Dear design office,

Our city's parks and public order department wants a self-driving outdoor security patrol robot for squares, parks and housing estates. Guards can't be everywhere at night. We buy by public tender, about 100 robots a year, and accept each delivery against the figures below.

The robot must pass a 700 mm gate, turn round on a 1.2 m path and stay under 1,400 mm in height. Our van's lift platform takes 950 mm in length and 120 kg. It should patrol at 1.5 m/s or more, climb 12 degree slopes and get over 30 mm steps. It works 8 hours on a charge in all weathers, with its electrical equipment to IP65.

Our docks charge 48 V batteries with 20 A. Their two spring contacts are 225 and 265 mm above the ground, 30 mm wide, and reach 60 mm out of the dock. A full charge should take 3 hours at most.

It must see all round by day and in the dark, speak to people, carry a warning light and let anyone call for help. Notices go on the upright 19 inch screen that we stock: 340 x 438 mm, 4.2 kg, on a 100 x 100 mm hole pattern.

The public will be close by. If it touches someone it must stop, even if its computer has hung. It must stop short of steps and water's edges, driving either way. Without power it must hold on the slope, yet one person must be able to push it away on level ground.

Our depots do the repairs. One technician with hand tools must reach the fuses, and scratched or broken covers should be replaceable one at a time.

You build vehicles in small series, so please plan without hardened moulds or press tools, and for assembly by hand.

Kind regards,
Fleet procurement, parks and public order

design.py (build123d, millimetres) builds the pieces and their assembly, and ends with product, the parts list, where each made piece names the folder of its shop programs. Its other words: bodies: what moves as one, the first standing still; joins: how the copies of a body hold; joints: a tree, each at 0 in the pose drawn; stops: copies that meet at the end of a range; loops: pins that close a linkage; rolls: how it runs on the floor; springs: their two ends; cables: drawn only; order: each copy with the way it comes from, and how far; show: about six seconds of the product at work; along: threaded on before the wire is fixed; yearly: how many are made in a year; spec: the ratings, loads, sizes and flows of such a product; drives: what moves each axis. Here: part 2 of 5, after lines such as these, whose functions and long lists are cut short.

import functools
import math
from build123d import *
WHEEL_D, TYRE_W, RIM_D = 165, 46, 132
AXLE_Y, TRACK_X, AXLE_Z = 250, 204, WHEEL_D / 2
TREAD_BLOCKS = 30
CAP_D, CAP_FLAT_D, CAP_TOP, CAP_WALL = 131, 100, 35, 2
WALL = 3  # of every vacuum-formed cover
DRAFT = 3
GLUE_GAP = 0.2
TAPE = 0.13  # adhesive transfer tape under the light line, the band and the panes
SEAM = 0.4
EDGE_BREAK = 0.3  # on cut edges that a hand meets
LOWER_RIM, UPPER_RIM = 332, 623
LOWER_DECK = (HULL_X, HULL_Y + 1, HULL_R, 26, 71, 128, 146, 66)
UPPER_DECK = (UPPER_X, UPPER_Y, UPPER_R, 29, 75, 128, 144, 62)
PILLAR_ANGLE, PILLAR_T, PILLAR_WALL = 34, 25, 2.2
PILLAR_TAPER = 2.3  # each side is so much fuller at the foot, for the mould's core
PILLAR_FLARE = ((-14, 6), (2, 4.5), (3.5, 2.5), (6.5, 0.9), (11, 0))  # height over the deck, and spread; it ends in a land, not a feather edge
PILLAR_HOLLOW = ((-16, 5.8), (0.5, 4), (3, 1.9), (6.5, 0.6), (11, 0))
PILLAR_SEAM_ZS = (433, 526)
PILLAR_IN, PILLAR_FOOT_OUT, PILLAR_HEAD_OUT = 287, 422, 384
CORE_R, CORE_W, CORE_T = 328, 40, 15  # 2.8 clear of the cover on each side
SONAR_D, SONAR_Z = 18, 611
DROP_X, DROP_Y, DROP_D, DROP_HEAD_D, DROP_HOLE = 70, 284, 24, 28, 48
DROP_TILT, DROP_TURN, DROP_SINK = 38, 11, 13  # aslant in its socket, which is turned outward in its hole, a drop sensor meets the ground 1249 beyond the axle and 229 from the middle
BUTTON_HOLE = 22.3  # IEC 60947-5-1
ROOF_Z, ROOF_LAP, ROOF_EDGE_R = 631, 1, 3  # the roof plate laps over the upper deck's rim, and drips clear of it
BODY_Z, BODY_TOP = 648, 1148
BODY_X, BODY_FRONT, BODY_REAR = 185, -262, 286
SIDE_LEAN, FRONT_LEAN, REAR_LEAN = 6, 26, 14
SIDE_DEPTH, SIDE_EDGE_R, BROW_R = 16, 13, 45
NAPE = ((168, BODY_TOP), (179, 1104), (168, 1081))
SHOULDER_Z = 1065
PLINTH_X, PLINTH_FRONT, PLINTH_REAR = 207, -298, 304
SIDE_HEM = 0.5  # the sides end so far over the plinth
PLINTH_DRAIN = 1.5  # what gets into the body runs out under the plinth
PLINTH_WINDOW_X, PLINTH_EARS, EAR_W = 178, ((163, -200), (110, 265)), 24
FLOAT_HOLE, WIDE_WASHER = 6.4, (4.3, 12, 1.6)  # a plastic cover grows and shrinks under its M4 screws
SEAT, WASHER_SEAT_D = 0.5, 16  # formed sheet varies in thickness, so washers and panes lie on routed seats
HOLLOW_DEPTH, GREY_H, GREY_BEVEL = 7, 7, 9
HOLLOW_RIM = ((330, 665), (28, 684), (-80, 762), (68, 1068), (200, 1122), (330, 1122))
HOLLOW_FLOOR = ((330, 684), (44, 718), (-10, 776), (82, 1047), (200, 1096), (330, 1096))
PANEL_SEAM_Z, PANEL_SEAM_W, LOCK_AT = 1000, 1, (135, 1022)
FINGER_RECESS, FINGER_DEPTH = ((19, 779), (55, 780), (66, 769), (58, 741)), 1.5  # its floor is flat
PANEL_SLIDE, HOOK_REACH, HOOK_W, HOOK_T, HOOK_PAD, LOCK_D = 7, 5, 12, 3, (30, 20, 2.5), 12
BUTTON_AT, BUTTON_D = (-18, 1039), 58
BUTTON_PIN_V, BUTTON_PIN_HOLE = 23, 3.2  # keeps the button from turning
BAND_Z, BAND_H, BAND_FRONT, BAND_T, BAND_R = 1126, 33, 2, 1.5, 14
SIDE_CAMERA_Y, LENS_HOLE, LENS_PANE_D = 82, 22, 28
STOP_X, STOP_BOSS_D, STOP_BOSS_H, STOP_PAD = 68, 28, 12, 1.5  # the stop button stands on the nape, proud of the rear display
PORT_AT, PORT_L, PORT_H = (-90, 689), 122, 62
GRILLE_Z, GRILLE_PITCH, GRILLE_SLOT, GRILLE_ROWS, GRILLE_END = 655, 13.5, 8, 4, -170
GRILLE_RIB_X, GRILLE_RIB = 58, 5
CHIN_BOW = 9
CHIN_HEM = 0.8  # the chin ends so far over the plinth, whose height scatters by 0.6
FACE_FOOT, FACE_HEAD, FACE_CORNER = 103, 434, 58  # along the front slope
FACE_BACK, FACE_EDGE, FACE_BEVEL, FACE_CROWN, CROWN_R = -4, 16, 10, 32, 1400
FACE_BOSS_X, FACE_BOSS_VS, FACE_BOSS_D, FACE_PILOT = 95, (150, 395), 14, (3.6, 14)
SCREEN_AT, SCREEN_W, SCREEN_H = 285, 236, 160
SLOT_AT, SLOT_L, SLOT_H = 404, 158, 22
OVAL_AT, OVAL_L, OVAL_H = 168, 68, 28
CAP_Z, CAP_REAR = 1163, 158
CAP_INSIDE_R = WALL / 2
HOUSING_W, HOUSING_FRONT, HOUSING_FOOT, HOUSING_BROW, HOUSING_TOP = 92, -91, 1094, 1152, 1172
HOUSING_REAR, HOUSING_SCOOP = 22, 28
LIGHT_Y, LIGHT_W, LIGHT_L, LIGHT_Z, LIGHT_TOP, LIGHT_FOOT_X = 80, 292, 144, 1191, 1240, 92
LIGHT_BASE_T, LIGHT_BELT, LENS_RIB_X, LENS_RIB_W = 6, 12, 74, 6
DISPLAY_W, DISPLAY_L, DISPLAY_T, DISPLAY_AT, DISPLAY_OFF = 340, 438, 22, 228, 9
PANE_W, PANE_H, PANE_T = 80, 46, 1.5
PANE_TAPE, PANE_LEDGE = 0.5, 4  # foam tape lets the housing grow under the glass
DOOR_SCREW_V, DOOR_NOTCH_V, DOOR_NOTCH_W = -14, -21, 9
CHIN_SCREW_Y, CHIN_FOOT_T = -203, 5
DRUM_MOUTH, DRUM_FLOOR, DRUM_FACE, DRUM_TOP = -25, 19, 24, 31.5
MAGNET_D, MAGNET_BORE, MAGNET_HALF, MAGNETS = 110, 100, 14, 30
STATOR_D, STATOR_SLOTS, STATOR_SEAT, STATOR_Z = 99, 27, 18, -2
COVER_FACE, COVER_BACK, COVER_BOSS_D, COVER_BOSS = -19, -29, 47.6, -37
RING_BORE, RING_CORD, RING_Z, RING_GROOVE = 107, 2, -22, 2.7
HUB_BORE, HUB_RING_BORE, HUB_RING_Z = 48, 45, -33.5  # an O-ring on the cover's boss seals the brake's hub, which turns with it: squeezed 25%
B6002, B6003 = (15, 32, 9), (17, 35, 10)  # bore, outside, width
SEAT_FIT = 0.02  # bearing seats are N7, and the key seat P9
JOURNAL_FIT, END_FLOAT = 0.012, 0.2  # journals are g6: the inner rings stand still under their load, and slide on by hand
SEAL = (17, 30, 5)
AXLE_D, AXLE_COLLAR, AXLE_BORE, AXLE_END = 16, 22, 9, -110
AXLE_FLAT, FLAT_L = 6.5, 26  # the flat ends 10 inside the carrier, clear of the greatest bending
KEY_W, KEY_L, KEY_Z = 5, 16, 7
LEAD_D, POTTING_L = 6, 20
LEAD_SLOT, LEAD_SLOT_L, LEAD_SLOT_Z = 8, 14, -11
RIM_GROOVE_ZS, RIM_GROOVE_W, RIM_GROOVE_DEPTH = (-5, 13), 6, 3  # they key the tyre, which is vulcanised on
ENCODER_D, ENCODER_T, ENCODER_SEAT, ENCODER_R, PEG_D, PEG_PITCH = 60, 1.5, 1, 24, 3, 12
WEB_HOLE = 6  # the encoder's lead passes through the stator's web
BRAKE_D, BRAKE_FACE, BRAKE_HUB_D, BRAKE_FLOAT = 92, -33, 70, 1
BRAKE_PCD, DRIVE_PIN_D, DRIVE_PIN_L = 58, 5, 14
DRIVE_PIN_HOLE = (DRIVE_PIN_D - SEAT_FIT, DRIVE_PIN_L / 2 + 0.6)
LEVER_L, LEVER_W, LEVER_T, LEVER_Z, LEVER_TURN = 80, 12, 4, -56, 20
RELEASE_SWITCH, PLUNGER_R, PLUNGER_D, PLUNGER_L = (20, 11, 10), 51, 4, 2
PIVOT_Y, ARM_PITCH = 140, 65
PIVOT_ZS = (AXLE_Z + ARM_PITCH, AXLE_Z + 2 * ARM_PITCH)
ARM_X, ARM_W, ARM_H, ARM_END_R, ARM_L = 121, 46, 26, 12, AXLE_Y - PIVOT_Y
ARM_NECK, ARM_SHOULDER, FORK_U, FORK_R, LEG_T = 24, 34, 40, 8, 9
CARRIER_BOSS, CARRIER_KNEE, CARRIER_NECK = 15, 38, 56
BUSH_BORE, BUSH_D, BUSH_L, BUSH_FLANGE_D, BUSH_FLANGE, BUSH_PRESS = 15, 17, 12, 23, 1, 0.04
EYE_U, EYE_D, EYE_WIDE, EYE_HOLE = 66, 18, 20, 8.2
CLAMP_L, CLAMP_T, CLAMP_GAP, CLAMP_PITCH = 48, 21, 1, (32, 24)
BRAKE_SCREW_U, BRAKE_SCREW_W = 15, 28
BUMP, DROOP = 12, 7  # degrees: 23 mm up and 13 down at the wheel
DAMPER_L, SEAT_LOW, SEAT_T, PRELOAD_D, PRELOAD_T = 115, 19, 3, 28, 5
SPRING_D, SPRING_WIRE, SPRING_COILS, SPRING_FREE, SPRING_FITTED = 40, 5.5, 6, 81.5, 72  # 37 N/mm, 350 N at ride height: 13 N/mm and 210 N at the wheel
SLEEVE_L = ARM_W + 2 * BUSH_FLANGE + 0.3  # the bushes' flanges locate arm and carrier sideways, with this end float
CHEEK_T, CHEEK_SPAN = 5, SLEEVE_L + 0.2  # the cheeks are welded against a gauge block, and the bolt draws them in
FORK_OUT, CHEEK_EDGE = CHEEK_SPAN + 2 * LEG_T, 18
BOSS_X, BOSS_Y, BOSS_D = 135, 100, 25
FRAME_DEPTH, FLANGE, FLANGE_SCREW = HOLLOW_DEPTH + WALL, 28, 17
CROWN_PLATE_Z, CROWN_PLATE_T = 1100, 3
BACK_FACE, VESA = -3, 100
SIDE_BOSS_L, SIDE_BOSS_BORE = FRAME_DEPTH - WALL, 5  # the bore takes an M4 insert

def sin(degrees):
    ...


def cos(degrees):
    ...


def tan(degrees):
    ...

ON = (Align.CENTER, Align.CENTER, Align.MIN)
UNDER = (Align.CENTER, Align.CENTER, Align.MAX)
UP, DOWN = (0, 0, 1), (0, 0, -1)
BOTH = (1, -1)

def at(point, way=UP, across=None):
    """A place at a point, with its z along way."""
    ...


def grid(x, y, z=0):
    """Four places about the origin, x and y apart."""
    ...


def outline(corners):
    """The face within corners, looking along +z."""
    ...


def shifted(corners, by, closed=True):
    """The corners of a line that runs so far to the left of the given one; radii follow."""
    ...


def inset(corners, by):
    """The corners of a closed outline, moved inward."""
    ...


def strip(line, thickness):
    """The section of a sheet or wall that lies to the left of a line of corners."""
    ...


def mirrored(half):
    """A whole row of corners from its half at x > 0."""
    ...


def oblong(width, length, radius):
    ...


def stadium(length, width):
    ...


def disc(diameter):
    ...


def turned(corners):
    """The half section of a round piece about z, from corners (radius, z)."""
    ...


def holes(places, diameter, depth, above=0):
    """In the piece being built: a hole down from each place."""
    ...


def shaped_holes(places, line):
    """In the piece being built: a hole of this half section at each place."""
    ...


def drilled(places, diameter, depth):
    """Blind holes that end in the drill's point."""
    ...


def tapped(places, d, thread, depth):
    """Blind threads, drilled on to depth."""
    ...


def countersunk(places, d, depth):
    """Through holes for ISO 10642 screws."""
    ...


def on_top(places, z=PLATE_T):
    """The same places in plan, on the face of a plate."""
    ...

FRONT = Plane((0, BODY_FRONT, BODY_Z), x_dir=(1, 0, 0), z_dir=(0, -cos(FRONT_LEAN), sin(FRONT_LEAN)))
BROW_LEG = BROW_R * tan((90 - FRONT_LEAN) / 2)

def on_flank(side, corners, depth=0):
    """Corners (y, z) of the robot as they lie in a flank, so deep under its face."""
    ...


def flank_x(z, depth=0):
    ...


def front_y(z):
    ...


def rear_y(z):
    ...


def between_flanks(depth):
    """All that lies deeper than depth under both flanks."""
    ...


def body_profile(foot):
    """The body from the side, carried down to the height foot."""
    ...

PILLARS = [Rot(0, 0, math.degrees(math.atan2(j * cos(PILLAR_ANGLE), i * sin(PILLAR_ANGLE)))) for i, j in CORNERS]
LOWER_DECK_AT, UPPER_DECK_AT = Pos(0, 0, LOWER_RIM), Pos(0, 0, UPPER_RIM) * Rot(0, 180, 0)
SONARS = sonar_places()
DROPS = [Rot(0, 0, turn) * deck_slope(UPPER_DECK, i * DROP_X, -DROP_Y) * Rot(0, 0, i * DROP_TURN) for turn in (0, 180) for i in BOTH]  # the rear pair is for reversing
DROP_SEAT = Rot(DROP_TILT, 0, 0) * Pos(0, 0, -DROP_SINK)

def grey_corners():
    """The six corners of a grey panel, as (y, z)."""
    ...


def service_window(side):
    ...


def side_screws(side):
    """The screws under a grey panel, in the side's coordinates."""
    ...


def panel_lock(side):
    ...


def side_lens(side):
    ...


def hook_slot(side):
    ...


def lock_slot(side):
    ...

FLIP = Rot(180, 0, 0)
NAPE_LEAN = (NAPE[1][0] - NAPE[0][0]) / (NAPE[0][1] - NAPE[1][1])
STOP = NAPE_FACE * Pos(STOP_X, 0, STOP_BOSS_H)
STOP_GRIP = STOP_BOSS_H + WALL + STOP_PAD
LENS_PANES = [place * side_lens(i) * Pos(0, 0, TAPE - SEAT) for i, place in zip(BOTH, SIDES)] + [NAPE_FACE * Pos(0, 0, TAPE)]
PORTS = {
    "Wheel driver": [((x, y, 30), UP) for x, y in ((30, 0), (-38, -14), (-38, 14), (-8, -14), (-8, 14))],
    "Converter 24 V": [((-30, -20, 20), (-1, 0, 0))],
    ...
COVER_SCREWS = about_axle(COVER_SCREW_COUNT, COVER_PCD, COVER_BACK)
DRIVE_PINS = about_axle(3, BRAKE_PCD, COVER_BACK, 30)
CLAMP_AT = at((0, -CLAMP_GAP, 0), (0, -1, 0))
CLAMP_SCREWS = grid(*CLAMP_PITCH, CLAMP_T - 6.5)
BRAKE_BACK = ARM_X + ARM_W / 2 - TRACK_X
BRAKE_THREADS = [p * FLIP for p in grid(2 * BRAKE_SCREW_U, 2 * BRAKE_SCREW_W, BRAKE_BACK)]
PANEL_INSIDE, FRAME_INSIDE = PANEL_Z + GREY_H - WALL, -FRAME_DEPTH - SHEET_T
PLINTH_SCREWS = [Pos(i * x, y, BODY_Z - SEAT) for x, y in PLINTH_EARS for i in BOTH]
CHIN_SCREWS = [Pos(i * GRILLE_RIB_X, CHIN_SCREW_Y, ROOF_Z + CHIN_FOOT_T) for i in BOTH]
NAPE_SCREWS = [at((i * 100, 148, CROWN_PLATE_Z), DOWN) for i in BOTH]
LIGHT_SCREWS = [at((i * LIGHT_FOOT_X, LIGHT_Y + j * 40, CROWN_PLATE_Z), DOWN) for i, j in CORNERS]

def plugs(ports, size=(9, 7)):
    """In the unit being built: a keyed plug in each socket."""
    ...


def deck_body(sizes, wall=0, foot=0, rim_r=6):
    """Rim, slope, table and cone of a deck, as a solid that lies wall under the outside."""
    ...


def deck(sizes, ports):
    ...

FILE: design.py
def make_upper_deck():
    return deck(UPPER_DECK, [(SONARS, SONAR_D), (DROPS, DROP_HOLE)])


def make_sensor_socket():
    """Bonded into the upper deck from within, flush with its slope; the drop sensor lies aslant in its scoop."""
    back, scoop, floor = -WALL - GLUE_GAP, DROP_HEAD_D + 1, 4
    with BuildPart() as socket:
        extrude(DROP_SEAT * Pos(0, 0, -floor) * disc(scoop + 4), 3 * DROP_SINK)
        split(bisect_by=Plane.XY, keep=Keep.BOTTOM)
        extrude(disc(DROP_HOLE - 2 * GLUE_GAP), back)
        extrude(Pos(0, 0, back) * disc(DROP_HOLE + 6), -2)
        holes([DROP_SEAT], scoop, 0, above=3 * DROP_SINK)
        holes([DROP_SEAT], DROP_D + GLUE_GAP, floor)
    return socket.part


def pillar_section(z_in, z_out, reach, spread, wall=0):
    """A slanted cut through a pillar: x runs out from the robot's middle."""
    start = Vector(PILLAR_IN, 0, z_in)
    run = Vector(reach, 0, z_out) - start
    return Plane(start, x_dir=run, z_dir=run.cross(Vector(0, 1, 0))) * Pos((run.length - spread) / 2, 0) * stadium(run.length + spread - 2 * wall, PILLAR_T + 2 * (spread - wall))


def pillar_solids(turn):
    """A pillar's outside; its hollow from below and from above; and the two decks as it meets them."""
    foot = (LOWER_RIM + LOWER_DECK[4], LOWER_RIM + LOWER_DECK[3])
    head = (UPPER_RIM - UPPER_DECK[4], UPPER_RIM - UPPER_DECK[3])

    def rows(flare, wall, draft):
        low = [(foot[0] + h, foot[1] + h, PILLAR_FOOT_OUT - draft * h, PILLAR_TAPER + g) for h, g in flare]
        knee = (foot[0] + 22, foot[1] + 36, PILLAR_FOOT_OUT - draft * 36, PILLAR_TAPER - 0.25)
        high = [(head[0] - h, head[1] - h, PILLAR_HEAD_OUT - draft * h, g) for h, g in flare[::-1]]
        return [pillar_section(*row, wall) for row in (*low, knee, *high)]

    inner = rows(PILLAR_HOLLOW, PILLAR_WALL, tan(1))
    waist = len(PILLAR_HOLLOW) + 1
    solids = []
    for sections in (rows(PILLAR_FLARE, 0, 0), rows(PILLAR_FLARE, SEAM, 0), inner[:waist + 1], inner[waist:]):
        with BuildPart() as solid:
            loft(sections, ruled=True)
        solids.append(solid.part)
    with BuildPart() as seams:
        with Locations(*((CORE_R, 0, z) for z in PILLAR_SEAM_ZS)):
            Box(250, 60, 1)
        add(solids[1], mode=Mode.SUBTRACT)
    return [solids[0] - seams.part, *solids[2:], *(turn.inverse() * place * deck_body(sizes, -GLUE_GAP, rim_r=3) for place, sizes in ((LOWER_DECK_AT, LOWER_DECK), (UPPER_DECK_AT, UPPER_DECK)))]


def pillar_cover(turn):
    """A blade that flares into both decks, and slides over its core."""
    outside, *hollows = pillar_solids(turn)
    with BuildPart() as cover:
        add(outside)
        for hollow in hollows:
            add(hollow, mode=Mode.SUBTRACT)
    return cover.part


def make_pillar_cover_a():
    """Rear left and front right."""
    return pillar_cover(PILLARS[2])


def make_pillar_cover_b():
    """Front left and rear right."""
    return pillar_cover(PILLARS[0])


# ======== Upper body ========
def plinth_body(wall=0, foot=ROOF_Z):
    """The flared foot of the body, as a solid that lies wall under the outside."""
    rise = BODY_Z - ROOF_Z
    low, high = (PLINTH_X, -PLINTH_FRONT, PLINTH_REAR, 30), (BODY_X + 1, CHIN_BOW + 3 - BODY_FRONT, BODY_REAR + 1, 14)

    def plan(z):
        x, front, rear, radius = (a + (b - a) * (z - ROOF_Z) / rise - wall * math.hypot(rise, a - b) / rise for a, b in zip(low, high))
        return Pos(0, 0, z) * outline(mirrored([(x * 0.4, -front, 600), (x, CHIN_BOW + 2 - front, radius), (x, rear, radius)]))

    with BuildPart() as body:
        loft([plan(foot), plan(BODY_Z - wall)], ruled=True)
    return body.part


def plinth_window():
    """What is routed out of the plinth's top: four ears stay, for its screws."""
    x, front, rear, half = PLINTH_WINDOW_X, BODY_FRONT + 8, BODY_REAR - 6, EAR_W / 2
    (side_x, side_y), (rear_x, rear_y) = PLINTH_EARS
    side_ear = [(x, side_y - half, 4), (side_x - half, side_y - half, 6), (side_x - half, side_y + half, 6), (x, side_y + half, 4)]
    rear_ear = [(rear_x + half, rear, 4), (rear_x + half, rear_y - half, 6), (rear_x - half, rear_y - half, 6), (rear_x - half, rear, 4)]
    return outline(mirrored([(x, front, 5), *side_ear, (x, rear, 5), *rear_ear]))


def make_plinth():
    with BuildPart() as plinth:
        add(plinth_body(0, ROOF_Z + PLINTH_DRAIN))
        add(plinth_body(WALL, ROOF_Z - 2), mode=Mode.SUBTRACT)
        extrude(plinth_window(), BODY_Z + 1, mode=Mode.SUBTRACT)
        holes(PLINTH_SCREWS, FLOAT_HOLE, WALL)
        holes(on_top(PLINTH_SCREWS, BODY_Z), WASHER_SEAT_D, SEAT)
    return plinth.part


def side_body(side, wall=0, foot=BODY_Z - 30, depth=SIDE_DEPTH):
    """One side of the body with the hollow for its grey panel, as a solid that lies wall under the outside."""
    def ring(corners, radii, by):
        return outline(inset(on_flank(side, [(*c, r) for c, r in zip(corners, radii)]), by))

    with BuildPart() as body:
        extrude(Plane.XY.offset(-depth) * outline(inset(on_flank(side, body_profile(foot), SIDE_DEPTH), wall)), depth - wall)
        fillet(body.faces().sort_by(Axis.Z)[-1].edges().sort_by(Axis.Y)[1:], SIDE_EDGE_R - wall)
        loft([Pos(0, 0, 0.3 - wall) * ring(HOLLOW_RIM, (0, 40, 35, 20, 0, 0), -wall / 6), Pos(0, 0, -HOLLOW_DEPTH - wall) * ring(HOLLOW_FLOOR, (0, 16, 14, 24, 0, 0), -wall / 6)], ruled=True, mode=Mode.SUBTRACT)
        if not wall:  # the sheet draws over the hollow's rear edge and breaks it
            low, high = (Vector(*c, -HOLLOW_DEPTH) for c in on_flank(side, [(rear_y(z), z) for z in (HOLLOW_FLOOR[0][1] + 7, SHOULDER_Z + 8)], SIDE_DEPTH))
            section = Plane(low, x_dir=(high - low).cross(Vector(UP)) * side, z_dir=(low - high) * side)
            extrude(section * outline([(-3.4, 0.6), (0.3, -1.8), (0.3, 0.6)]), (high - low).length, dir=high - low, mode=Mode.SUBTRACT)
    return body.part


def side_cuts(side):
    """What the router takes out of a side: (outline, depth)."""
    def spot(y, z):
        return Pos(*on_flank(side, [(y, z)])[0])

    cuts = [(side_lens(side) * disc(LENS_HOLE), SIDE_DEPTH)]
    for row in range(GRILLE_ROWS):
        z = GRILLE_Z + row * GRILLE_PITCH
        end, start = GRILLE_END - (GRILLE_ROWS - 1 - row) * 3, BODY_FRONT - 12
        cuts.append((spot((start + end) / 2, z + 1.5) * stadium(end - start, GRILLE_SLOT), SIDE_DEPTH - 4.5))
    for y in (BODY_FRONT, BODY_REAR):
        cuts.append((Pos(side * y, -5) * oblong(34, 14, 4), SIDE_DEPTH))
    if side < 0:
        cuts += [(spot(*BUTTON_AT) * disc(BUTTON_HOLE), SIDE_DEPTH), (spot(*PORT_AT) * stadium(PORT_L, PORT_H), SIDE_DEPTH)]
    return cuts


BUTTON_PIN = Pos(*on_flank(-1, [BUTTON_AT])[0]) * Pos(0, BUTTON_PIN_V)


def body_side(side):
    with BuildPart() as shell:
        add(side_body(side))
        add(side_body(side, WALL, BODY_Z - 40, SIDE_DEPTH + 5), mode=Mode.SUBTRACT)
        split(bisect_by=Plane.XZ.offset(-SIDE_HEM), keep=Keep.BOTTOM)
        for cut, depth in side_cuts(side):
            extrude(Pos(0, 0, -depth) * cut, depth + 1, mode=Mode.SUBTRACT)
        for opening in (service_window(side), hook_slot(side), lock_slot(side)):
            extrude(opening, -SIDE_DEPTH, mode=Mode.SUBTRACT)
        holes(side_screws(side), 4.5, WALL)
        holes([side_lens(side)], LENS_PANE_D + 2 * SEAM, SEAT)
        if side < 0:
            holes([BUTTON_PIN], BUTTON_PIN_HOLE, WALL)
    return shell.part


def make_left_side():
    return body_side(1)


def make_right_side():
    return body_side(-1)


def make_side_boss():
    """Cemented into a side, and screwed to the frame from within"""
    with BuildPart() as boss:
        Cylinder(BOSS_D / 2, SIDE_BOSS_L, align=ON)
        holes([FLIP], SIDE_BOSS_BORE, SIDE_BOSS_L)
    return boss.part


def grey_body(side, wall=0, foot=0):
    """A grey panel as a solid that lies wall under the outside."""
    lean = math.hypot(GREY_H, GREY_BEVEL) / GREY_H
    corners = on_flank(side, grey_corners())
    with BuildPart() as body:
        loft([Pos(0, 0, z) * outline([(c[0], c[1], max(c[2], 1)) for c in inset(corners, z * GREY_BEVEL / GREY_H + wall * lean)]) for z in (foot, GREY_H - wall)], ruled=True)
    return body.part


def grey_panel(side):
    with BuildPart() as panel:
        add(grey_body(side))
        add(grey_body(side, WALL, -1), mode=Mode.SUBTRACT)
    return panel.part


def finger_recess():
    return outline(on_flank(1, [(*corner, 3.2) for corner in FINGER_RECESS]))


PANEL_SEAM_V = on_flank(1, [(0, PANEL_SEAM_Z)])[0][1]


def make_left_grey_panel():
    """The service hatch: with its lock screw out, a finger in the recess slides it rearward off its hooks."""
    with BuildPart() as panel:
        add(grey_panel(1))
        extrude(Pos(0, 0, GREY_H) * finger_recess(), -FINGER_DEPTH, mode=Mode.SUBTRACT)
        with Locations((LOCK_AT[0], PANEL_SEAM_V, GREY_H)):
            Box(BODY_REAR, PANEL_SEAM_W, PANEL_SEAM_W, align=UNDER, mode=Mode.SUBTRACT)
        holes([panel_lock(1) * Pos(0, 0, GREY_H)], 4.5, WALL)
    return panel.part


def make_right_grey_panel():
    """Plain outside: it is unscrewed and pushed off from within, through the left hatch."""
    return grey_panel(-1)


def make_panel_hook():
    """Bonded under a grey panel; its tongue slides behind the frame's sheet"""
    length, width, pad = HOOK_PAD
    back, under, play = 0.5 + HOOK_REACH, FRAME_INSIDE - 0.2, 0.8
    with BuildPart() as hook:
        extrude(Pos(length / 4, 0, PANEL_INSIDE) * oblong(length, width, 3), -pad)
        extrude(Plane.XZ * outline([(0.5, PANEL_INSIDE - pad), (0.5, under), (2 - HOOK_REACH, under), (-HOOK_REACH, under - play), (-HOOK_REACH, under - HOOK_T), (back, under - HOOK_T, 2), (back, PANEL_INSIDE - pad)]), HOOK_W / 2, both=True)
    return hook.part


def make_panel_boss():
    """Bonded under a grey panel; the lock screw draws it against the frame"""
    _, width, pad = HOOK_PAD
    with BuildPart() as boss:
        revolve(turned([(0, PANEL_INSIDE), (width / 2, PANEL_INSIDE), (width / 2, PANEL_INSIDE - pad), (LOCK_D / 2, PANEL_INSIDE - pad), (LOCK_D / 2, -FRAME_DEPTH), (0, -FRAME_DEPTH)]), Axis.Z)
        holes([Pos(0, 0, PANEL_INSIDE)], 5, FRAME_DEPTH)
    return boss.part


def face_half(along, out):
    """Half the width of the black face, so far up the front slope and so far out of it."""
    return flank_x(BODY_Z + along * cos(FRONT_LEAN) + out * sin(FRONT_LEAN), SIDE_DEPTH + SEAM)


def face_plan(by=0, out=FACE_BACK, head=FACE_HEAD):
    foot = FACE_FOOT + (out - FACE_BACK) * tan(DRAFT)
    corners = inset(mirrored([(face_half(foot, out), foot, FACE_CORNER), (face_half(head + by, out), head + by)]), by)
    return outline(corners)


def face_body(wall=0, back=FACE_BACK, head=FACE_HEAD):
    """The crowned face with its bevel, as a solid that lies wall under the outside."""
    knee, over = FACE_EDGE - wall * tan(22.5), FACE_CROWN - FACE_EDGE + 2
    with BuildPart() as body:
        loft([Pos(0, 0, z) * face_plan(by, min(z, knee), head) for z, by in ((back, wall), (knee, wall), (knee + over, wall + over))], ruled=True)
        with Locations(Pos(0, FACE_HEAD / 2, FACE_CROWN - CROWN_R) * Rot(90, 0, 0)):
            Cylinder(CROWN_R - wall, 2 * FACE_HEAD, mode=Mode.INTERSECT)
    return body.part


def face_windows():
    return [Pos(0, SCREEN_AT) * oblong(SCREEN_W + 1, SCREEN_H + 1, 3.5), Pos(0, SLOT_AT) * stadium(SLOT_L + 1, SLOT_H + 1), Pos(0, OVAL_AT) * stadium(OVAL_L + 1, OVAL_H + 1)]


def make_face():
    with BuildPart() as face:
        add(face_body(0, FACE_BACK + SEAM))
        add(face_body(WALL, FACE_BACK - 3, FACE_HEAD + 5), mode=Mode.SUBTRACT)
        for window in face_windows():
            extrude(window, FACE_CROWN + 1, mode=Mode.SUBTRACT)
    return face.part


FACE_BOSS_TILT = math.degrees(math.asin(FACE_BOSS_X / (CROWN_R - WALL)))
FACE_BOSS_L = FACE_CROWN - CROWN_R + (CROWN_R - WALL) * cos(FACE_BOSS_TILT) - FACE_BACK - 0.1


def make_face_boss():
    """Cemented into the face, and sawn to its crown; screwed to the carrier from behind"""
    with BuildPart() as boss:
        Cylinder(FACE_BOSS_D / 2, FACE_BOSS_L + 2, align=ON)
        split(bisect_by=Plane((0, 0, FACE_BOSS_L), z_dir=(sin(FACE_BOSS_TILT), 0, cos(FACE_BOSS_TILT))), keep=Keep.BOTTOM)
        drilled([FLIP], *FACE_PILOT)
    return boss.part


CHIN_HALF = flank_x(BODY_Z, SIDE_DEPTH)
CHIN_R = (CHIN_HALF**2 + CHIN_BOW**2) / (2 * CHIN_BOW)


def make_chin():
    """The bowed white front under the face, with the grille and two feet."""
    with BuildPart() as chin:
        for wall, high in ((WALL, FACE_FOOT + FACE_CORNER - 10), (2 * WALL, GRILLE_ROWS * GRILLE_PITCH + 8)):  # the grille's bars are twice as deep
            with BuildSketch(Plane(FRONT.location * Rot(90, 0, 0))):
                with Locations((0, CHIN_BOW - CHIN_R)):
                    Circle(CHIN_R)
                    Circle(CHIN_R - wall, mode=Mode.SUBTRACT)
                Rectangle(2 * CHIN_HALF + 4, 4 * CHIN_BOW, mode=Mode.INTERSECT)
            extrude(amount=high, both=True)
        split(bisect_by=Plane.XY.offset(BODY_Z + CHIN_HEM))
        add(between_flanks(SIDE_DEPTH + GLUE_GAP), mode=Mode.INTERSECT)
        extrude(FRONT * face_plan(-SEAM), 30, both=True, mode=Mode.SUBTRACT)
        for row in range(GRILLE_ROWS):
            z = GRILLE_Z + row * GRILLE_PITCH
            end = flank_x(z, SIDE_DEPTH) - 3
            for a, b in ((-end, -GRILLE_RIB_X - GRILLE_RIB / 2), (-GRILLE_RIB_X + GRILLE_RIB / 2, GRILLE_RIB_X - GRILLE_RIB / 2), (GRILLE_RIB_X + GRILLE_RIB / 2, end)):
                extrude(Plane.XZ.offset(200) * Pos((a + b) / 2, z) * oblong(b - a, GRILLE_SLOT, 1.5), 100, mode=Mode.SUBTRACT)
        top = GRILLE_Z + GRILLE_ROWS * GRILLE_PITCH + 10
        for i in BOTH:  # the grille's ribs run back as webs to the feet
            web = [(front_y(BODY_Z + 2) - CHIN_BOW + 2, BODY_Z + 2), (BODY_FRONT + 10, BODY_Z + 2), (BODY_FRONT + 10, ROOF_Z), (CHIN_SCREW_Y - 8, ROOF_Z), (CHIN_SCREW_Y - 8, ROOF_Z + 20), (front_y(top) - CHIN_BOW + 2, top)]
            extrude(Plane.YZ.offset(i * GRILLE_RIB_X) * outline(web), 2, both=True)
            extrude(Pos(i * GRILLE_RIB_X, CHIN_SCREW_Y - 12, ROOF_Z) * oblong(16, 40, 4), CHIN_FOOT_T)
        holes(CHIN_SCREWS, 4.5, CHIN_FOOT_T)
    return chin.part


def brow(share, beyond=0):
    """The plane across the body's front, so far round the brow (0 to 1) and then straight on."""
    lean = FRONT_LEAN + (90 - FRONT_LEAN) * share
    out = Vector(0, -cos(lean), sin(lean))
    origin = Vector(0, front_y(BODY_TOP) + BROW_LEG, BODY_TOP - BROW_R) + out * BROW_R + Vector(0, sin(lean), cos(lean)) * beyond
    return Plane(origin, x_dir=(1, 0, 0), z_dir=Vector(1, 0, 0).cross(out))


CAP_FOOT = FACE_HEAD + SEAM + BROW_LEG - (BODY_TOP - BODY_Z) / cos(FRONT_LEAN)


def cap_body(wall=0, more=0):
    """The face's section carried over the brow to the rear, wall under the outside; more runs it on past its rim."""
    def section(share, beyond=0):
        plane, ease = brow(share, beyond), share * share * (3 - 2 * share)
        crown = FACE_CROWN + (CAP_Z - BODY_TOP - FACE_CROWN) * ease - wall
        back, edge = FACE_BACK - more, FACE_EDGE - 10 * ease - wall * tan(22.5)
        wide, half = (flank_x(plane.from_local_coords((0, out)).Z, SIDE_DEPTH + SEAM + wall) for out in (back, edge))
        sag = (half - FACE_BEVEL) ** 2 / (2 * CROWN_R) * (1 - 0.995 * ease)
        a, b, c, d, e, f = (Vector(*p) for p in mirrored([(wide, back), (half, edge), (half - (crown - sag - edge), crown - sag)]))
        lines = [Edge.make_line(p, q) for p, q in ((a, b), (b, c), (d, e), (e, f), (f, a))]
        return plane * Face(Wire([*lines[:2], Edge.make_bezier(c, Vector(0, crown + sag), d), *lines[2:]]))

    with BuildPart() as body:
        loft([section(0, CAP_FOOT - more), section(0)])
        loft([section(k / 6) for k in range(7)])
        extrude(section(1), CAP_REAR + 20 - front_y(BODY_TOP) - BROW_LEG, dir=(0, 1, 0))
        split(bisect_by=Plane((0, CAP_REAR - wall, BODY_TOP + FACE_BACK), z_dir=(0, -cos(DRAFT), -sin(DRAFT))))
    return body.part


def cap_room(more):
    """The cap's inside, rounded wherever two walls meet; more runs it on past the rim."""
    with BuildPart() as room:
        add(cap_body(WALL, more))
        walls = room.faces().filter_by(lambda f: f.normal_at().Z > -sin(SIDE_LEAN))
        normals = {e: [f.normal_at(e @ 0.5) for f in walls if e in f.edges()] for e in room.edges()}
        fillet([e for e, pair in normals.items() if len(pair) == 2 and pair[0].get_angle(pair[1]) > DRAFT], CAP_INSIDE_R)
    return room.part


def front_skin(z, out):
    return front_y(z) - out / cos(FRONT_LEAN), z


SCOOP_LIP = front_skin(HOUSING_FOOT - HOUSING_SCOOP, FACE_CROWN)
CAP_SILL = 4  # the cap's front wall ends in a flat land so far under the scoop's lip


def cap_openings():
    """For the cameras, for the light bar's lead, and for its screws."""
    with BuildPart() as openings:
        front, rear = SCOOP_LIP[0] - 0.5, HOUSING_REAR - 14
        window = loft([Pos(0, (front + rear) / 2, z) * oblong(HOUSING_W - 10 + 2 * by, rear - front + 2 * by, 2) for z, by in ((SCOOP_LIP[1] - 25, -0.3), (CAP_Z + 5, 1.9))])
        split(Pos(0, -2 * WALL) * window, Plane.XY.offset(SCOOP_LIP[1] - CAP_SILL), mode=Mode.ADD)
        for places, diameter in ((LIGHT_SCREWS, 6.6), ([Pos(0, LIGHT_Y)], 12)):
            with Locations(*on_top(places, CAP_Z - 2 * WALL)):
                Cylinder(diameter / 2, 3 * WALL, align=ON)
    return openings.part


def make_cap():
    with BuildPart() as cap:
        add(cap_body())
        add(cap_room(4), mode=Mode.SUBTRACT)
        add(cap_openings(), mode=Mode.SUBTRACT)
    return cap.part


def pane_opening():
    return oblong(PANE_W - 2 * PANE_LEDGE, PANE_H - 2 * PANE_LEDGE, 3)


def make_camera_housing():
    """Raised on the brow; the scoop under it frees the cameras' view of the ground."""
    side = [(HOUSING_FRONT, HOUSING_FOOT, 4), (HOUSING_FRONT, HOUSING_BROW, 5), (HOUSING_FRONT + 36, HOUSING_TOP, 12), (HOUSING_REAR - 8, HOUSING_TOP - 3, 4), (HOUSING_REAR, CAP_Z - 5), (-20, CAP_Z - 14), front_skin(HOUSING_FOOT, 10)]
    half, floor, front_wall = HOUSING_W / 2, HOUSING_FOOT + WALL, WALL + PANE_TAPE
    with BuildPart() as housing:
        extrude(Plane.YZ * outline(side), half, both=True)
        fillet([e for e in housing.edges() if abs(abs(e.center().X) - half) < 0.01 and abs(e.center().Y - HOUSING_FRONT) < 0.01], 3)
        add(cap_body(-GLUE_GAP, 4), mode=Mode.SUBTRACT)
        extrude(Plane.YZ * outline([SCOOP_LIP, (SCOOP_LIP[0], SCOOP_LIP[1] - 5), front_skin(floor, FACE_CROWN - 21), front_skin(floor, FACE_CROWN + 1), front_skin(HOUSING_FOOT, FACE_CROWN)]), half - 6, both=True)
        extrude(Plane.YZ * outline([front_skin(SCOOP_LIP[1], FACE_CROWN + 1), front_skin(HOUSING_FOOT, FACE_CROWN - 18), front_skin(HOUSING_FOOT, FACE_CROWN + 1)]), half - 8, both=True, mode=Mode.SUBTRACT)
        extrude(Plane.YZ * outline([(HOUSING_FRONT + front_wall, floor), inset(side, front_wall)[1], inset(side, WALL)[2], (HOUSING_REAR - 14, HOUSING_TOP - 3 - WALL), (HOUSING_REAR - 14, floor)]), half - 4, both=True, mode=Mode.SUBTRACT)
        pane = Plane.XZ.offset(-HOUSING_FRONT) * Pos(0, (HOUSING_FOOT + HOUSING_BROW) / 2)
        extrude(pane * oblong(PANE_W + 0.6, PANE_H + 0.6, 5), -PANE_T - PANE_TAPE, mode=Mode.SUBTRACT)
        extrude(pane * pane_opening(), -front_wall - 1, mode=Mode.SUBTRACT)
    return housing.part


def make_nape():
    """The white back of the head, between the two sides."""
    line = [(rear_y(SHOULDER_Z - 12), SHOULDER_Z - 12), *body_profile(BODY_Z)[1:5], (CAP_REAR - 10, BODY_TOP)]
    with BuildPart() as nape:
        extrude(Plane.YZ * strip(line, WALL), 150, both=True)
        add(between_flanks(SIDE_DEPTH + GLUE_GAP), mode=Mode.INTERSECT)
        extrude(Plane.XY.offset(BODY_TOP - 6) * Pos(0, CAP_REAR - 20) * oblong(300, 41, 1), 10, mode=Mode.SUBTRACT)
        for screw in NAPE_SCREWS:  # lugs on the frame's top plate
            extrude(Pos(screw.position.X, (screw.position.Y - 7 + NAPE[1][0] - 3) / 2, CROWN_PLATE_Z + CROWN_PLATE_T) * oblong(14, NAPE[1][0] - 3 - screw.position.Y + 7, 1), 10)
        holes([p * Pos(0, 0, -CROWN_PLATE_T) for p in NAPE_SCREWS], 5, 10)
        holes([at((0, NAPE[1][0] + 5, BAND_Z), (0, 1, 0))], LENS_HOLE, 25)
        extrude(STOP * disc(STOP_BOSS_D), -STOP_GRIP)
        holes([STOP], BUTTON_HOLE, STOP_GRIP + 2)
    return nape.part


def band_body(out):
    """The head round the cameras, grown by out."""
    rear = [(NAPE[1][0] - (z - NAPE[1][1]) * NAPE_LEAN + (out + GLUE_GAP) * math.hypot(1, NAPE_LEAN), z) for z in (BAND_Z - BAND_H, BAND_Z + BAND_H)]
    with BuildPart() as body:
        extrude(Plane.YZ * outline([*rear, *((-40, z) for _, z in rear[::-1])]), 200, both=True)
        add(between_flanks(-out), mode=Mode.INTERSECT)
        fillet([e for e in body.edges() if e.center().Y > 0 and abs((e % 0.5).Z) > 0.5], BAND_R - BAND_T + out - TAPE)
    return body.part


def band_limits():
    low, high = BAND_Z - BAND_H / 2, BAND_Z + BAND_H / 2
    with BuildPart() as limits:
        extrude(Plane.YZ * outline([(BAND_FRONT - 3, low, 5), (200, low), (200, high), (BAND_FRONT + 14, high, 14)]), 200, both=True)
        holes([*LENS_PANES, STOP * Pos(0, 0, -STOP_BOSS_H)], LENS_PANE_D + 2 * SEAM, WALL, above=WALL)
    return limits.part


def make_camera_band():
    """A dark strip, bent round the head."""
    with BuildPart() as band:
        add(band_body(TAPE + BAND_T))
        add(band_body(TAPE), mode=Mode.SUBTRACT)
        add(band_limits(), mode=Mode.INTERSECT)
    return band.part


def make_port_door():
    """The notch under its screw takes a fingernail."""
    with BuildPart() as door:
        extrude(stadium(PORT_L - 1.6, PORT_H - 1.6), -WALL)
        extrude(Pos(0, DOOR_NOTCH_V - 10) * oblong(DOOR_NOTCH_W, 20, 2), -WALL, mode=Mode.SUBTRACT)
        holes([Pos(0, DOOR_SCREW_V)], 4.5, WALL)
    return door.part


def make_light_stand():
    """Two feet and a bridge under the light bar, with a tube for its lead."""
    high = LIGHT_Z - CAP_Z
    with BuildPart() as stand:
        for i in BOTH:
            loft([Pos(i * LIGHT_FOOT_X, 0, z) * oblong(w, l, 5) for z, w, l in ((0, 24, 116), (high, 20, 108))], ruled=True)
        extrude(Pos(0, 0, high) * oblong(2 * LIGHT_FOOT_X, 96, 2), -9)
        extrude(Pos(0, 0, high - 9) * oblong(2 * LIGHT_FOOT_X - 30, 88, 2), 6, mode=Mode.SUBTRACT)
        Cylinder(10, high, align=ON)
        holes([Pos(0, 0, high)], 12, high)
        holes([Pos(p.position.X, p.position.Y - LIGHT_Y, high) for p in LIGHT_SCREWS], 6.6, high)
        for i in BOTH:
            extrude(Pos(i * LIGHT_FOOT_X, 0) * oblong(15, 56, 3), high - 4, mode=Mode.SUBTRACT)
    return stand.part


def light_body(out=0):
    high = LIGHT_TOP - LIGHT_Z
    with BuildPart() as body:
        loft([Pos(0, 0, z) * oblong(LIGHT_W - less + 2 * out, LIGHT_L - less + 2 * out, 26 + out) for z, less in ((LIGHT_BASE_T, 3), (high - 2 + out, 13))], ruled=True)
        fillet(body.faces().sort_by(Axis.Z)[-1].edges(), 8)
    return body.part


LIGHT_THREADS = [Pos(p.position.X, p.position.Y - LIGHT_Y) * FLIP for p in LIGHT_SCREWS]


def make_light_base():
    """The light bar's tray and middle belt."""
    with BuildPart() as base:
        add(light_body(2))
        Box(LIGHT_BELT, LIGHT_L + 10, 200, mode=Mode.INTERSECT)
        extrude(oblong(LIGHT_W, LIGHT_L, 27), LIGHT_BASE_T)
        with Locations(*LIGHT_THREADS):
            Cylinder(7, 14, align=UNDER)
        holes(LIGHT_THREADS, 6, 12)
        with Locations(*((x, 0, LIGHT_BASE_T) for x in (-105, -45, 45, 105))):  # flashers
            Box(44, 60, 24, align=ON)
        plugs(PORTS["Light bar base"])
    return base.part

def make_light_lens():
    """One ribbed half of the light bar's cover, hollow over the flashers."""
    high = LIGHT_TOP - LIGHT_Z
    with BuildPart() as lens:
        add(light_body())
        extrude(oblong(LIGHT_W - 24, LIGHT_L - 24, 16), high - 9, mode=Mode.SUBTRACT)
        split(bisect_by=Plane.YZ.offset(LIGHT_BELT / 2))
        for z in (15, 24, 33):
            less = 3 + 10 * (z - LIGHT_BASE_T) / (high - 2 - LIGHT_BASE_T) + 3
            with BuildSketch(Plane.XY.offset(z)):
                Rectangle(LIGHT_W + 10, LIGHT_L + 10)
                RectangleRounded(LIGHT_W - less, LIGHT_L - less, 24.5, mode=Mode.SUBTRACT)
                with Locations((LENS_RIB_X, 0)):
                    Rectangle(LENS_RIB_W, LIGHT_L + 10, mode=Mode.SUBTRACT)
            extrude(amount=2, mode=Mode.SUBTRACT)
        with Locations(*((x, 0, high - 2) for x in range(18, 130, 14) if x != LENS_RIB_X)):
            Box(5, LIGHT_L, 4, mode=Mode.SUBTRACT)
    return lens.part


def make_rear_display():
    """19 inch outdoor display; its boss has the VESA 100 pattern."""
    with BuildPart() as display:
        extrude(Pos(0, 0, DISPLAY_OFF) * oblong(DISPLAY_W, DISPLAY_L, 8), DISPLAY_T)
        chamfer(display.edges().filter_by(Plane.XY), 3)
        extrude(Pos(0, 0, DISPLAY_OFF + DISPLAY_T) * oblong(256, 409, 1), -1, mode=Mode.SUBTRACT)
        extrude(Pos(0, 0, DISPLAY_OFF) * oblong(170, 220, 10), BACK_FACE - DISPLAY_OFF)
        holes([p * Pos(0, 0, BACK_FACE) * Rot(180, 0, 0) for p in grid(VESA, VESA)], 4, 10)
        holes([at((i * DISPLAY_W / 2, v, DISPLAY_OFF + DISPLAY_T / 2), (i, 0, 0)) for i in BOTH for v in (-205, -70, 70, 205)], 6, 1.5)
        plugs(PORTS["Rear display"])
    return display.part


def make_call_button():
    with BuildPart() as button:
        revolve(turned([(0, -22), (11, -22), (11, 0), (BUTTON_D / 2, 0), (BUTTON_D / 2, 6, 3), (BUTTON_D / 4, 8, 60), (0, 8)]), Axis.Z)
        extrude(Pos(0, BUTTON_PIN_V) * disc(BUTTON_PIN_HOLE - 0.2), -WALL)
        plugs(PORTS["Call button"], (6, 5))
    return button.part


def rim_grooves():
    return [ring(RIM_D - 2 * RIM_GROOVE_DEPTH, RIM_D, z - RIM_GROOVE_W / 2, z + RIM_GROOVE_W / 2) for z in RIM_GROOVE_ZS]


def make_tyre():
    """Solid tyre, vulcanised on the drum and into its grooves, with notches in both shoulders."""
    r, half = WHEEL_D / 2, TYRE_W / 2
    with BuildPart() as tyre:
        revolve(turned([(RIM_D / 2, -half), (r - 3, -half, 7), (r, -8, 40), (r, 8, 40), (r - 3, half, 7), (RIM_D / 2, half)]), Axis.Z)
        add(rim_grooves())
        for i in BOTH:
            with Locations(Rot(0, 0, 90 / TREAD_BLOCKS * (i + 1)) * Pos(0, 0, i * (half / 2 + 5))):
                with PolarLocations(r, TREAD_BLOCKS):
                    Box(7, 3, half, mode=Mode.SUBTRACT)
    return tyre.part


def wheel_cap_line(wall):
    """From the rim to the middle, wall under the outside: (radius, z)."""
    line = shifted([(CAP_D / 2, DRUM_FACE + 1.5), (CAP_FLAT_D / 2 + 3, CAP_TOP - 4, 6), (CAP_FLAT_D / 2, CAP_TOP, 3), (0, CAP_TOP)], wall, closed=False)
    return [(CAP_D / 2 - 1.4 * wall, DRUM_FACE), *([] if wall else [(line[0][0] - 0.05, line[0][1])]), *line[1:]]


def make_wheel_cap():
    with BuildPart() as cap:
        revolve(turned([*wheel_cap_line(0), *wheel_cap_line(CAP_WALL)[::-1]]), Axis.Z)
    return cap.part


# ======== Hub motor ========
def ring(inside, outside, low, high):
    with BuildPart() as part:
        revolve(turned([(inside / 2, low), (outside / 2, low), (outside / 2, high), (inside / 2, high)]), Axis.Z)
    return part.part


def drum_lines():
    """The drum's outside from the closed end, and its inside from the mouth: (radius, z)."""
    rim, bore, seat, top = RIM_D / 2, MAGNET_D / 2, (B6002[1] - SEAT_FIT) / 2, DRUM_FLOOR + END_FLOAT + B6002[2]  # the cover closes without preloading the bearings
    outside = [(24, DRUM_TOP), (48, DRUM_FACE), (rim - 0.5, DRUM_FACE), (rim, DRUM_FACE - 0.5), (rim, DRUM_MOUTH)]
    nest, floor = ENCODER_D / 2, DRUM_FLOOR + ENCODER_SEAT  # the encoder's disc is centred in the same cut as the bearing
    inside = [(bore + 0.6, DRUM_MOUTH), (bore, DRUM_MOUTH + 1), (bore, MAGNET_HALF), (bore - 4, MAGNET_HALF), (bore - 4, DRUM_FLOOR), (nest + 0.3, DRUM_FLOOR), (nest, DRUM_FLOOR + 0.3), (nest, floor), (seat + 0.5, floor), (seat, floor + 0.5), (seat, top), (13, top), (13, top + 1)]
    return outside, inside


def make_drum():
    outside, inside = drum_lines()
    with BuildPart() as drum:
        revolve(turned([(0, DRUM_TOP), *outside, *inside, (0, inside[-1][1])]), Axis.Z)
        add(rim_grooves(), mode=Mode.SUBTRACT)
        tapped([p * Pos(0, 0, COVER_BACK - DRUM_MOUTH) for p in COVER_SCREWS], 4, 10, 12.5)
    return drum.part


def cover_lines():
    """The cover's spigot side, its boss side, and its bore from the spigot side: (radius, z)."""
    spigot, rim, seat = MAGNET_D / 2 - 0.02, RIM_D / 2, (B6003[1] - SEAT_FIT) / 2
    inner = [(spigot - 0.5, COVER_FACE), (spigot, COVER_FACE - 0.5), (spigot, DRUM_MOUTH), (rim - EDGE_BREAK, DRUM_MOUTH), (rim, DRUM_MOUTH - EDGE_BREAK), (rim, COVER_BACK + EDGE_BREAK)]
    outer = [(COVER_BOSS_D / 2 - 1, COVER_BOSS), (COVER_BOSS_D / 2, COVER_BOSS + 1), (COVER_BOSS_D / 2, COVER_BACK), (rim - EDGE_BREAK, COVER_BACK), inner[-1]]
    low = COVER_FACE - B6003[2]
    bore = [(seat + 0.5, COVER_FACE), (seat, COVER_FACE - 0.5), (seat, low), (SEAL[1] / 2 + 0.4, low), (SEAL[1] / 2, low - 0.7), (SEAL[1] / 2, low - SEAL[2] - 1), (10, low - SEAL[2] - 1), (10, COVER_BOSS)]
    return inner, outer, bore


def make_motor_cover():
    inner, outer, bore = cover_lines()
    with BuildPart() as cover:
        revolve(turned([*inner, *outer[-2::-1], *bore[::-1]]), Axis.Z)
        add(ring(RING_BORE, RIM_D, RING_Z - RING_GROOVE / 2, RING_Z + RING_GROOVE / 2), mode=Mode.SUBTRACT)
        add(ring(HUB_RING_BORE, HUB_BORE, HUB_RING_Z - RING_GROOVE / 2, HUB_RING_Z + RING_GROOVE / 2), mode=Mode.SUBTRACT)
        countersunk(COVER_SCREWS, 4, DRUM_MOUTH - COVER_BACK)
        drilled(DRIVE_PINS, *DRIVE_PIN_HOLE)
    return cover.part


def axle_lines():
    """The axle from its outer end and from its inner end, each to the collar: (radius, z)."""
    tip, journal, seat, collar = DRUM_FLOOR + B6002[2], (B6002[0] - JOURNAL_FIT) / 2, STATOR_SEAT / 2 + 0.01, AXLE_COLLAR / 2
    outer = [(journal - 0.5, tip), (journal, tip - 0.5), (journal, DRUM_FLOOR), (seat - 0.4, DRUM_FLOOR), (seat, DRUM_FLOOR - 0.7), (seat, STATOR_Z), (collar, STATOR_Z)]
    journal = (B6003[0] - JOURNAL_FIT) / 2
    inner = [(AXLE_D / 2 - 0.5, AXLE_END), (AXLE_D / 2, AXLE_END + 0.5), (AXLE_D / 2, COVER_BOSS - 4), (journal, COVER_BOSS - 2), (journal, COVER_FACE), (collar, COVER_FACE)]
    return outer, inner


def make_axle():
    """Fixed and hollow: the motor's lead leaves through it. Of quenched and tempered bar, it bears 4.5 kN at the wheel."""
    outer, inner = axle_lines()
    with BuildPart() as axle:
        revolve(turned([(0, outer[0][1]), *outer, *inner[::-1], (AXLE_BORE / 2, AXLE_END), (AXLE_BORE / 2, LEAD_SLOT_Z), (0, LEAD_SLOT_Z + AXLE_BORE / 2 * tan(20))]), Axis.Z)
        with Locations((0, -AXLE_FLAT - 5, ARM_X - TRACK_X)):
            Box(AXLE_D, 10, FLAT_L + 0.4, mode=Mode.SUBTRACT)
        top = Plane((0, 0, 0), x_dir=(0, 0, 1), z_dir=(0, 1, 0))
        extrude(top * Pos(LEAD_SLOT_Z, 0) * stadium(LEAD_SLOT_L, LEAD_SLOT), AXLE_COLLAR, mode=Mode.SUBTRACT)
        extrude(top.offset(STATOR_SEAT / 2 - 3) * Pos(KEY_Z, 0) * stadium(KEY_L, KEY_W - SEAT_FIT), 5, mode=Mode.SUBTRACT)
    return axle.part


def make_potting():
    """Closes the axle's bore round the motor's lead."""
    return ring(LEAD_D, AXLE_BORE, AXLE_END, AXLE_END + POTTING_L)


def make_key():
    with BuildPart() as key:
        extrude(Plane((0, STATOR_SEAT / 2 - 3, KEY_Z), x_dir=(0, 0, 1), z_dir=(0, 1, 0)) * stadium(KEY_L, KEY_W), KEY_W)
    return key.part


ENCODER_PEGS = [Pos(i * PEG_PITCH / 2, -ENCODER_R, 8) for i in BOTH]


def make_stator():
    """Wound stator of 27 slots on its web, with the Hall board and the leads' terminal."""
    r = STATOR_D / 2
    with BuildPart() as stator:
        revolve(turned([(STATOR_SEAT / 2, STATOR_Z), (16, STATOR_Z), (16, 3), (32, 3), (32, -17, 4), (r - 3, -17, 4), (r - 3, -13), (r, -13), (r, 13), (r - 3, 13), (r - 3, 17, 4), (32, 17, 4), (32, 8), (16, 8), (16, 15), (STATOR_SEAT / 2, 15)]), Axis.Z)
        with PolarLocations(r, STATOR_SLOTS):
            Box(5, 2, 26, mode=Mode.SUBTRACT)
        with Locations((0, STATOR_SEAT / 2, 0)):
            Box(KEY_W, 4.6, 40, mode=Mode.SUBTRACT)
        with Locations((0, 27, -6)):
            Box(14, 14, 18)
        holes(ENCODER_PEGS, PEG_D, 5)
        holes([Pos(ENCODER_R, 0, 8)], WEB_HOLE, 5)
    return stator.part


def make_magnet_ring():
    with BuildPart() as rotor:
        add(ring(MAGNET_BORE, MAGNET_D - 0.06, -MAGNET_HALF, MAGNET_HALF))
        with PolarLocations(MAGNET_BORE / 2, MAGNETS):
            Box(5, 1, 2 * MAGNET_HALF, mode=Mode.SUBTRACT)
    return rotor.part


def make_encoder_disc():
    return ring(38, ENCODER_D - 0.04, DRUM_FLOOR + ENCODER_SEAT - ENCODER_T, DRUM_FLOOR + ENCODER_SEAT)


def make_encoder_head():
    """Two pegs locate it in the stator's web."""
    with BuildPart() as head:
        extrude(Pos(0, -ENCODER_R, 8) * oblong(20, 11, 2), DRUM_FLOOR + ENCODER_SEAT - ENCODER_T - 1 - 8)
        with Locations(*ENCODER_PEGS):
            Cylinder(PEG_D / 2 - 0.02, 4, align=UNDER)
    return head.part


def make_shaft_seal():
    inside, outside, wide = SEAL[0] / 2, SEAL[1] / 2, SEAL[2]
    with BuildPart() as seal:
        revolve(turned([(inside + 1, 0), (outside, 0), (outside, wide), (outside - 1.5, wide), (outside - 1.5, 1.5), (inside + 2, 1.5), (inside + 2, wide - 1), (inside, wide - 1), (inside, 2)]), Axis.Z)
    return seal.part


def make_o_ring(bore):
    with BuildPart() as cord:
        Torus((bore + RING_CORD) / 2, RING_CORD / 2)
    return cord.part


def make_inner_ring(bearing):
    return ring(bearing[0], bearing[0] + 0.32 * (bearing[1] - bearing[0]), 0, bearing[2])


def make_outer_ring(bearing):
    return ring(bearing[0] + 0.32 * (bearing[1] - bearing[0]) + 0.2, bearing[1], 0, bearing[2])


def make_drive_pin():
    """Stands half in the motor's cover, and turns the brake's disc."""
    with BuildPart() as pin:
        Cylinder(DRIVE_PIN_D / 2, DRIVE_PIN_L, align=ON)
        chamfer(pin.edges().filter_by(GeomType.CIRCLE), 0.5)
    return pin.part


def brake_disc_line(play):
    """The brake's hub and disc, grown by play: (radius, z)."""
    bore, hub, rim, face, back = HUB_BORE / 2, BRAKE_HUB_D / 2 + play, BRAKE_D / 2 - 4 + play, BRAKE_FACE - 6 + play, BRAKE_FACE - 10 - play
    return [(bore, COVER_BACK - BRAKE_FLOAT), (hub, COVER_BACK - BRAKE_FLOAT), (hub, face), (rim, face), (rim, back), (bore, back)]


def make_brake_disc():
    """It floats on the drive pins, so the air gap that the brake's maker has set owes nothing to the wheel's place."""
    with BuildPart() as rotor:
        revolve(turned(brake_disc_line(0)), Axis.Z)
        chamfer(rotor.faces().sort_by(Axis.Z)[-1].inner_wires()[0].edges(), 0.8)
        holes(DRIVE_PINS, DRIVE_PIN_D + 0.2, 0, above=DRIVE_PIN_L / 2 + 2)
    return rotor.part


def lever_plan(play=0):
    return disc(2 * (LEVER_W + 6 + play)) + Pos(LEVER_L / 2, 0) * stadium(LEVER_L + 2 * play, LEVER_W + 2 * play)


def make_brake_magnet():
    """The closed housing, sealed on the disc's hub and on the axle, which centres it."""
    line = brake_disc_line(0.1)
    with BuildPart() as magnet:
        add(ring(AXLE_D + 0.1, BRAKE_D, BRAKE_BACK, BRAKE_FACE))
        revolve(turned([(0, line[0][1]), *line[1:-1], (0, line[-1][1])]), Axis.Z, mode=Mode.SUBTRACT)
        for angle in (0, LEVER_TURN / 2, LEVER_TURN):
            extrude(Pos(0, 0, LEVER_Z - 0.1) * Rot(0, 0, angle) * lever_plan(0.1), LEVER_T + 0.2, mode=Mode.SUBTRACT)
        holes(BRAKE_THREADS, 5, 11)
        plugs(PORTS["Brake magnet"])
    return magnet.part


def make_brake_lever():
    """Hand release: turned to its stop, it latches the brake open, and the robot can be pushed without power."""
    with BuildPart() as lever:
        extrude(Pos(0, 0, LEVER_Z) * lever_plan(), LEVER_T)
        holes([Pos(0, 0, LEVER_Z + LEVER_T)], AXLE_D + 6, LEVER_T)
        extrude(Pos(LEVER_L - 12, 0, LEVER_Z + LEVER_T / 2) * stadium(24, LEVER_W + 2), 6, both=True)
    return lever.part


def make_release_switch():
    """The lever holds its plunger in only while the brake is free to close; its two cores leave by the brake's plug."""
    length, width, high = RELEASE_SWITCH
    with BuildPart() as switch:
        extrude(Pos(PLUNGER_R - 3, -LEVER_W / 2 - PLUNGER_L - width / 2, LEVER_Z + LEVER_T / 2) * oblong(length, width, 1.5), high / 2, both=True)
        extrude(disc(BRAKE_D), BRAKE_BACK, mode=Mode.SUBTRACT)
        with Locations(at((PLUNGER_R, -LEVER_W / 2, LEVER_Z + LEVER_T / 2), (0, 1, 0))):
            Cylinder(PLUNGER_D / 2, PLUNGER_L, align=UNDER)
    return switch.part


# ======== Suspension ========
def arm_plan():
    """From above: the boss between the cheeks, and the fork round damper and carrier, as (u, across)."""
    half = [(-ARM_H / 2, ARM_W / 2), (ARM_NECK, ARM_W / 2, 12), (ARM_SHOULDER, FORK_OUT / 2, 10), (ARM_L + ARM_H / 2, FORK_OUT / 2), (ARM_L + ARM_H / 2, CHEEK_SPAN / 2), (FORK_U, CHEEK_SPAN / 2, FORK_R)]
    return outline([*half, *((c[0], -c[1], *c[2:]) for c in half[::-1])])


def bush_seats(places):
    """In the piece being built: a reamed bore through its boss, with a lead-in at each end."""
    shaped_holes([p * turn * Pos(0, 0, ARM_W / 2) for p in places for turn in (Rot(0, 0, 0), FLIP)], [(BUSH_D / 2 + 0.5, 0), (BUSH_D / 2, -0.5), (BUSH_D / 2, -ARM_W / 2), (0, -ARM_W / 2)])


SLEEVE_BORE = 10.2
ARM_HOLES = [(Pos(EYE_U, 0, FORK_OUT / 2), EYE_HOLE), (Pos(ARM_L, 0, FORK_OUT / 2), SLEEVE_BORE)]


def make_swing_arm():
    with BuildPart() as arm:
        extrude(Plane.XZ * arm_plan(), ARM_H / 2, both=True)
        extrude(Pos(ARM_L / 2, 0) * oblong(ARM_L + ARM_H, ARM_H, ARM_END_R), FORK_OUT, both=True, mode=Mode.INTERSECT)
        bush_seats([Pos(0, 0)])
        for place, diameter in ARM_HOLES:
            holes([place], diameter, FORK_OUT)
    return arm.part


def carrier_outline():
    return outline(mirrored([(CLAMP_L / 2, 0.5, 2), (CLAMP_L / 2, CARRIER_KNEE, 10), (CARRIER_BOSS, CARRIER_NECK, 20), (CARRIER_BOSS, 2 * ARM_PITCH + CARRIER_BOSS, CARRIER_BOSS)]))


CARRIER_PIVOTS = [Pos(0, z - AXLE_Z) for z in PIVOT_ZS]
CARRIER_HOLES = [Pos(i * BRAKE_SCREW_U, BRAKE_SCREW_W, ARM_W / 2) for i in BOTH]
CARRIER_THREADS = [CLAMP_AT * Pos(p.position.X, p.position.Y, -CLAMP_GAP - 0.5) for p in CLAMP_SCREWS]
CARRIER_THREAD = (6, 16, 18.5)


def make_hub_carrier():
    """Holds the axle and the brake under the forks of both arms."""
    with BuildPart() as carrier:
        extrude(carrier_outline(), ARM_W / 2, both=True)
        extrude(disc(AXLE_D), ARM_W / 2, both=True, mode=Mode.SUBTRACT)
        bush_seats(CARRIER_PIVOTS)
        holes(CARRIER_HOLES, 5.5, ARM_W)
        tapped(CARRIER_THREADS, *CARRIER_THREAD)
    return carrier.part


def clamp_reliefs():
    return [Pos(0, j * (FLAT_L + 20) / 2) * oblong(AXLE_D + 0.4, 20, 3.5) for j in BOTH]


def make_axle_clamp():
    """The land in its groove bears on the axle's flat; z runs away from the carrier."""
    with BuildPart() as clamp:
        Box(CLAMP_L, ARM_W, CLAMP_T, align=ON)
        Box(AXLE_D + 0.4, ARM_W, AXLE_FLAT - CLAMP_GAP, align=ON, mode=Mode.SUBTRACT)
        for relief in clamp_reliefs():
            extrude(relief, AXLE_D / 2 + 0.2 - CLAMP_GAP, mode=Mode.SUBTRACT)
        holes(CLAMP_SCREWS, 6.6, CLAMP_T)
        holes(CLAMP_SCREWS, 11, 0, above=CLAMP_T)
    return clamp.part


def make_pivot_bush():
    """z = 0 is the underside of its flange."""
    bore, outside = BUSH_BORE / 2, (BUSH_D + BUSH_PRESS) / 2
    with BuildPart() as bush:
        revolve(turned([(bore, BUSH_FLANGE), (BUSH_FLANGE_D / 2, BUSH_FLANGE), (BUSH_FLANGE_D / 2, 0), (outside, 0), (outside, BUSH_FLANGE - BUSH_L), (bore, BUSH_FLANGE - BUSH_L)]), Axis.Z)
    return bush.part


SLEEVE_D = BUSH_BORE - 0.05
SPACER = (EYE_HOLE, 14, (SLEEVE_L - EYE_WIDE) / 2)


def make_pivot_sleeve():
    """The bolt clamps it between the cheeks or the fork's legs, and the bushes turn on it."""
    with BuildPart() as sleeve:
        Cylinder(SLEEVE_D / 2, SLEEVE_L)
        chamfer(sleeve.edges().filter_by(GeomType.CIRCLE), 0.3)
        holes([Pos(0, 0, SLEEVE_L / 2)], SLEEVE_BORE, SLEEVE_L)
    return sleeve.part


def make_eye_spacer():
    return ring(SPACER[0], SPACER[1], 0, SPACER[2])


def damper_length(angle):
    """Eye to eye, with the arm so far up."""
    return math.hypot(EYE_U * (1 - cos(angle)), DAMPER_L - EYE_U * sin(angle))


STROKE_IN, STROKE_OUT = DAMPER_L - damper_length(BUMP), damper_length(-DROOP) - DAMPER_L
BUFFER_TOP, PISTON_T = SEAT_LOW + SEAT_T + 10, 6
TUBE_FOOT = BUFFER_TOP + STROKE_IN
PISTON_Z, SEAT_HIGH = TUBE_FOOT + 5 + STROKE_OUT, SEAT_LOW + SEAT_T + SPRING_FITTED


def eye(z):
    """The sleeve of its bush stands 0.1 proud on each side, against the spacers, and is left out"""
    with BuildPart() as part:
        with Locations(Pos(0, 0, z) * Rot(90, 0, 0)):
            Cylinder(EYE_D / 2, EYE_WIDE - 0.2)
            Cylinder(4.05, EYE_WIDE, mode=Mode.SUBTRACT)
    return part.part
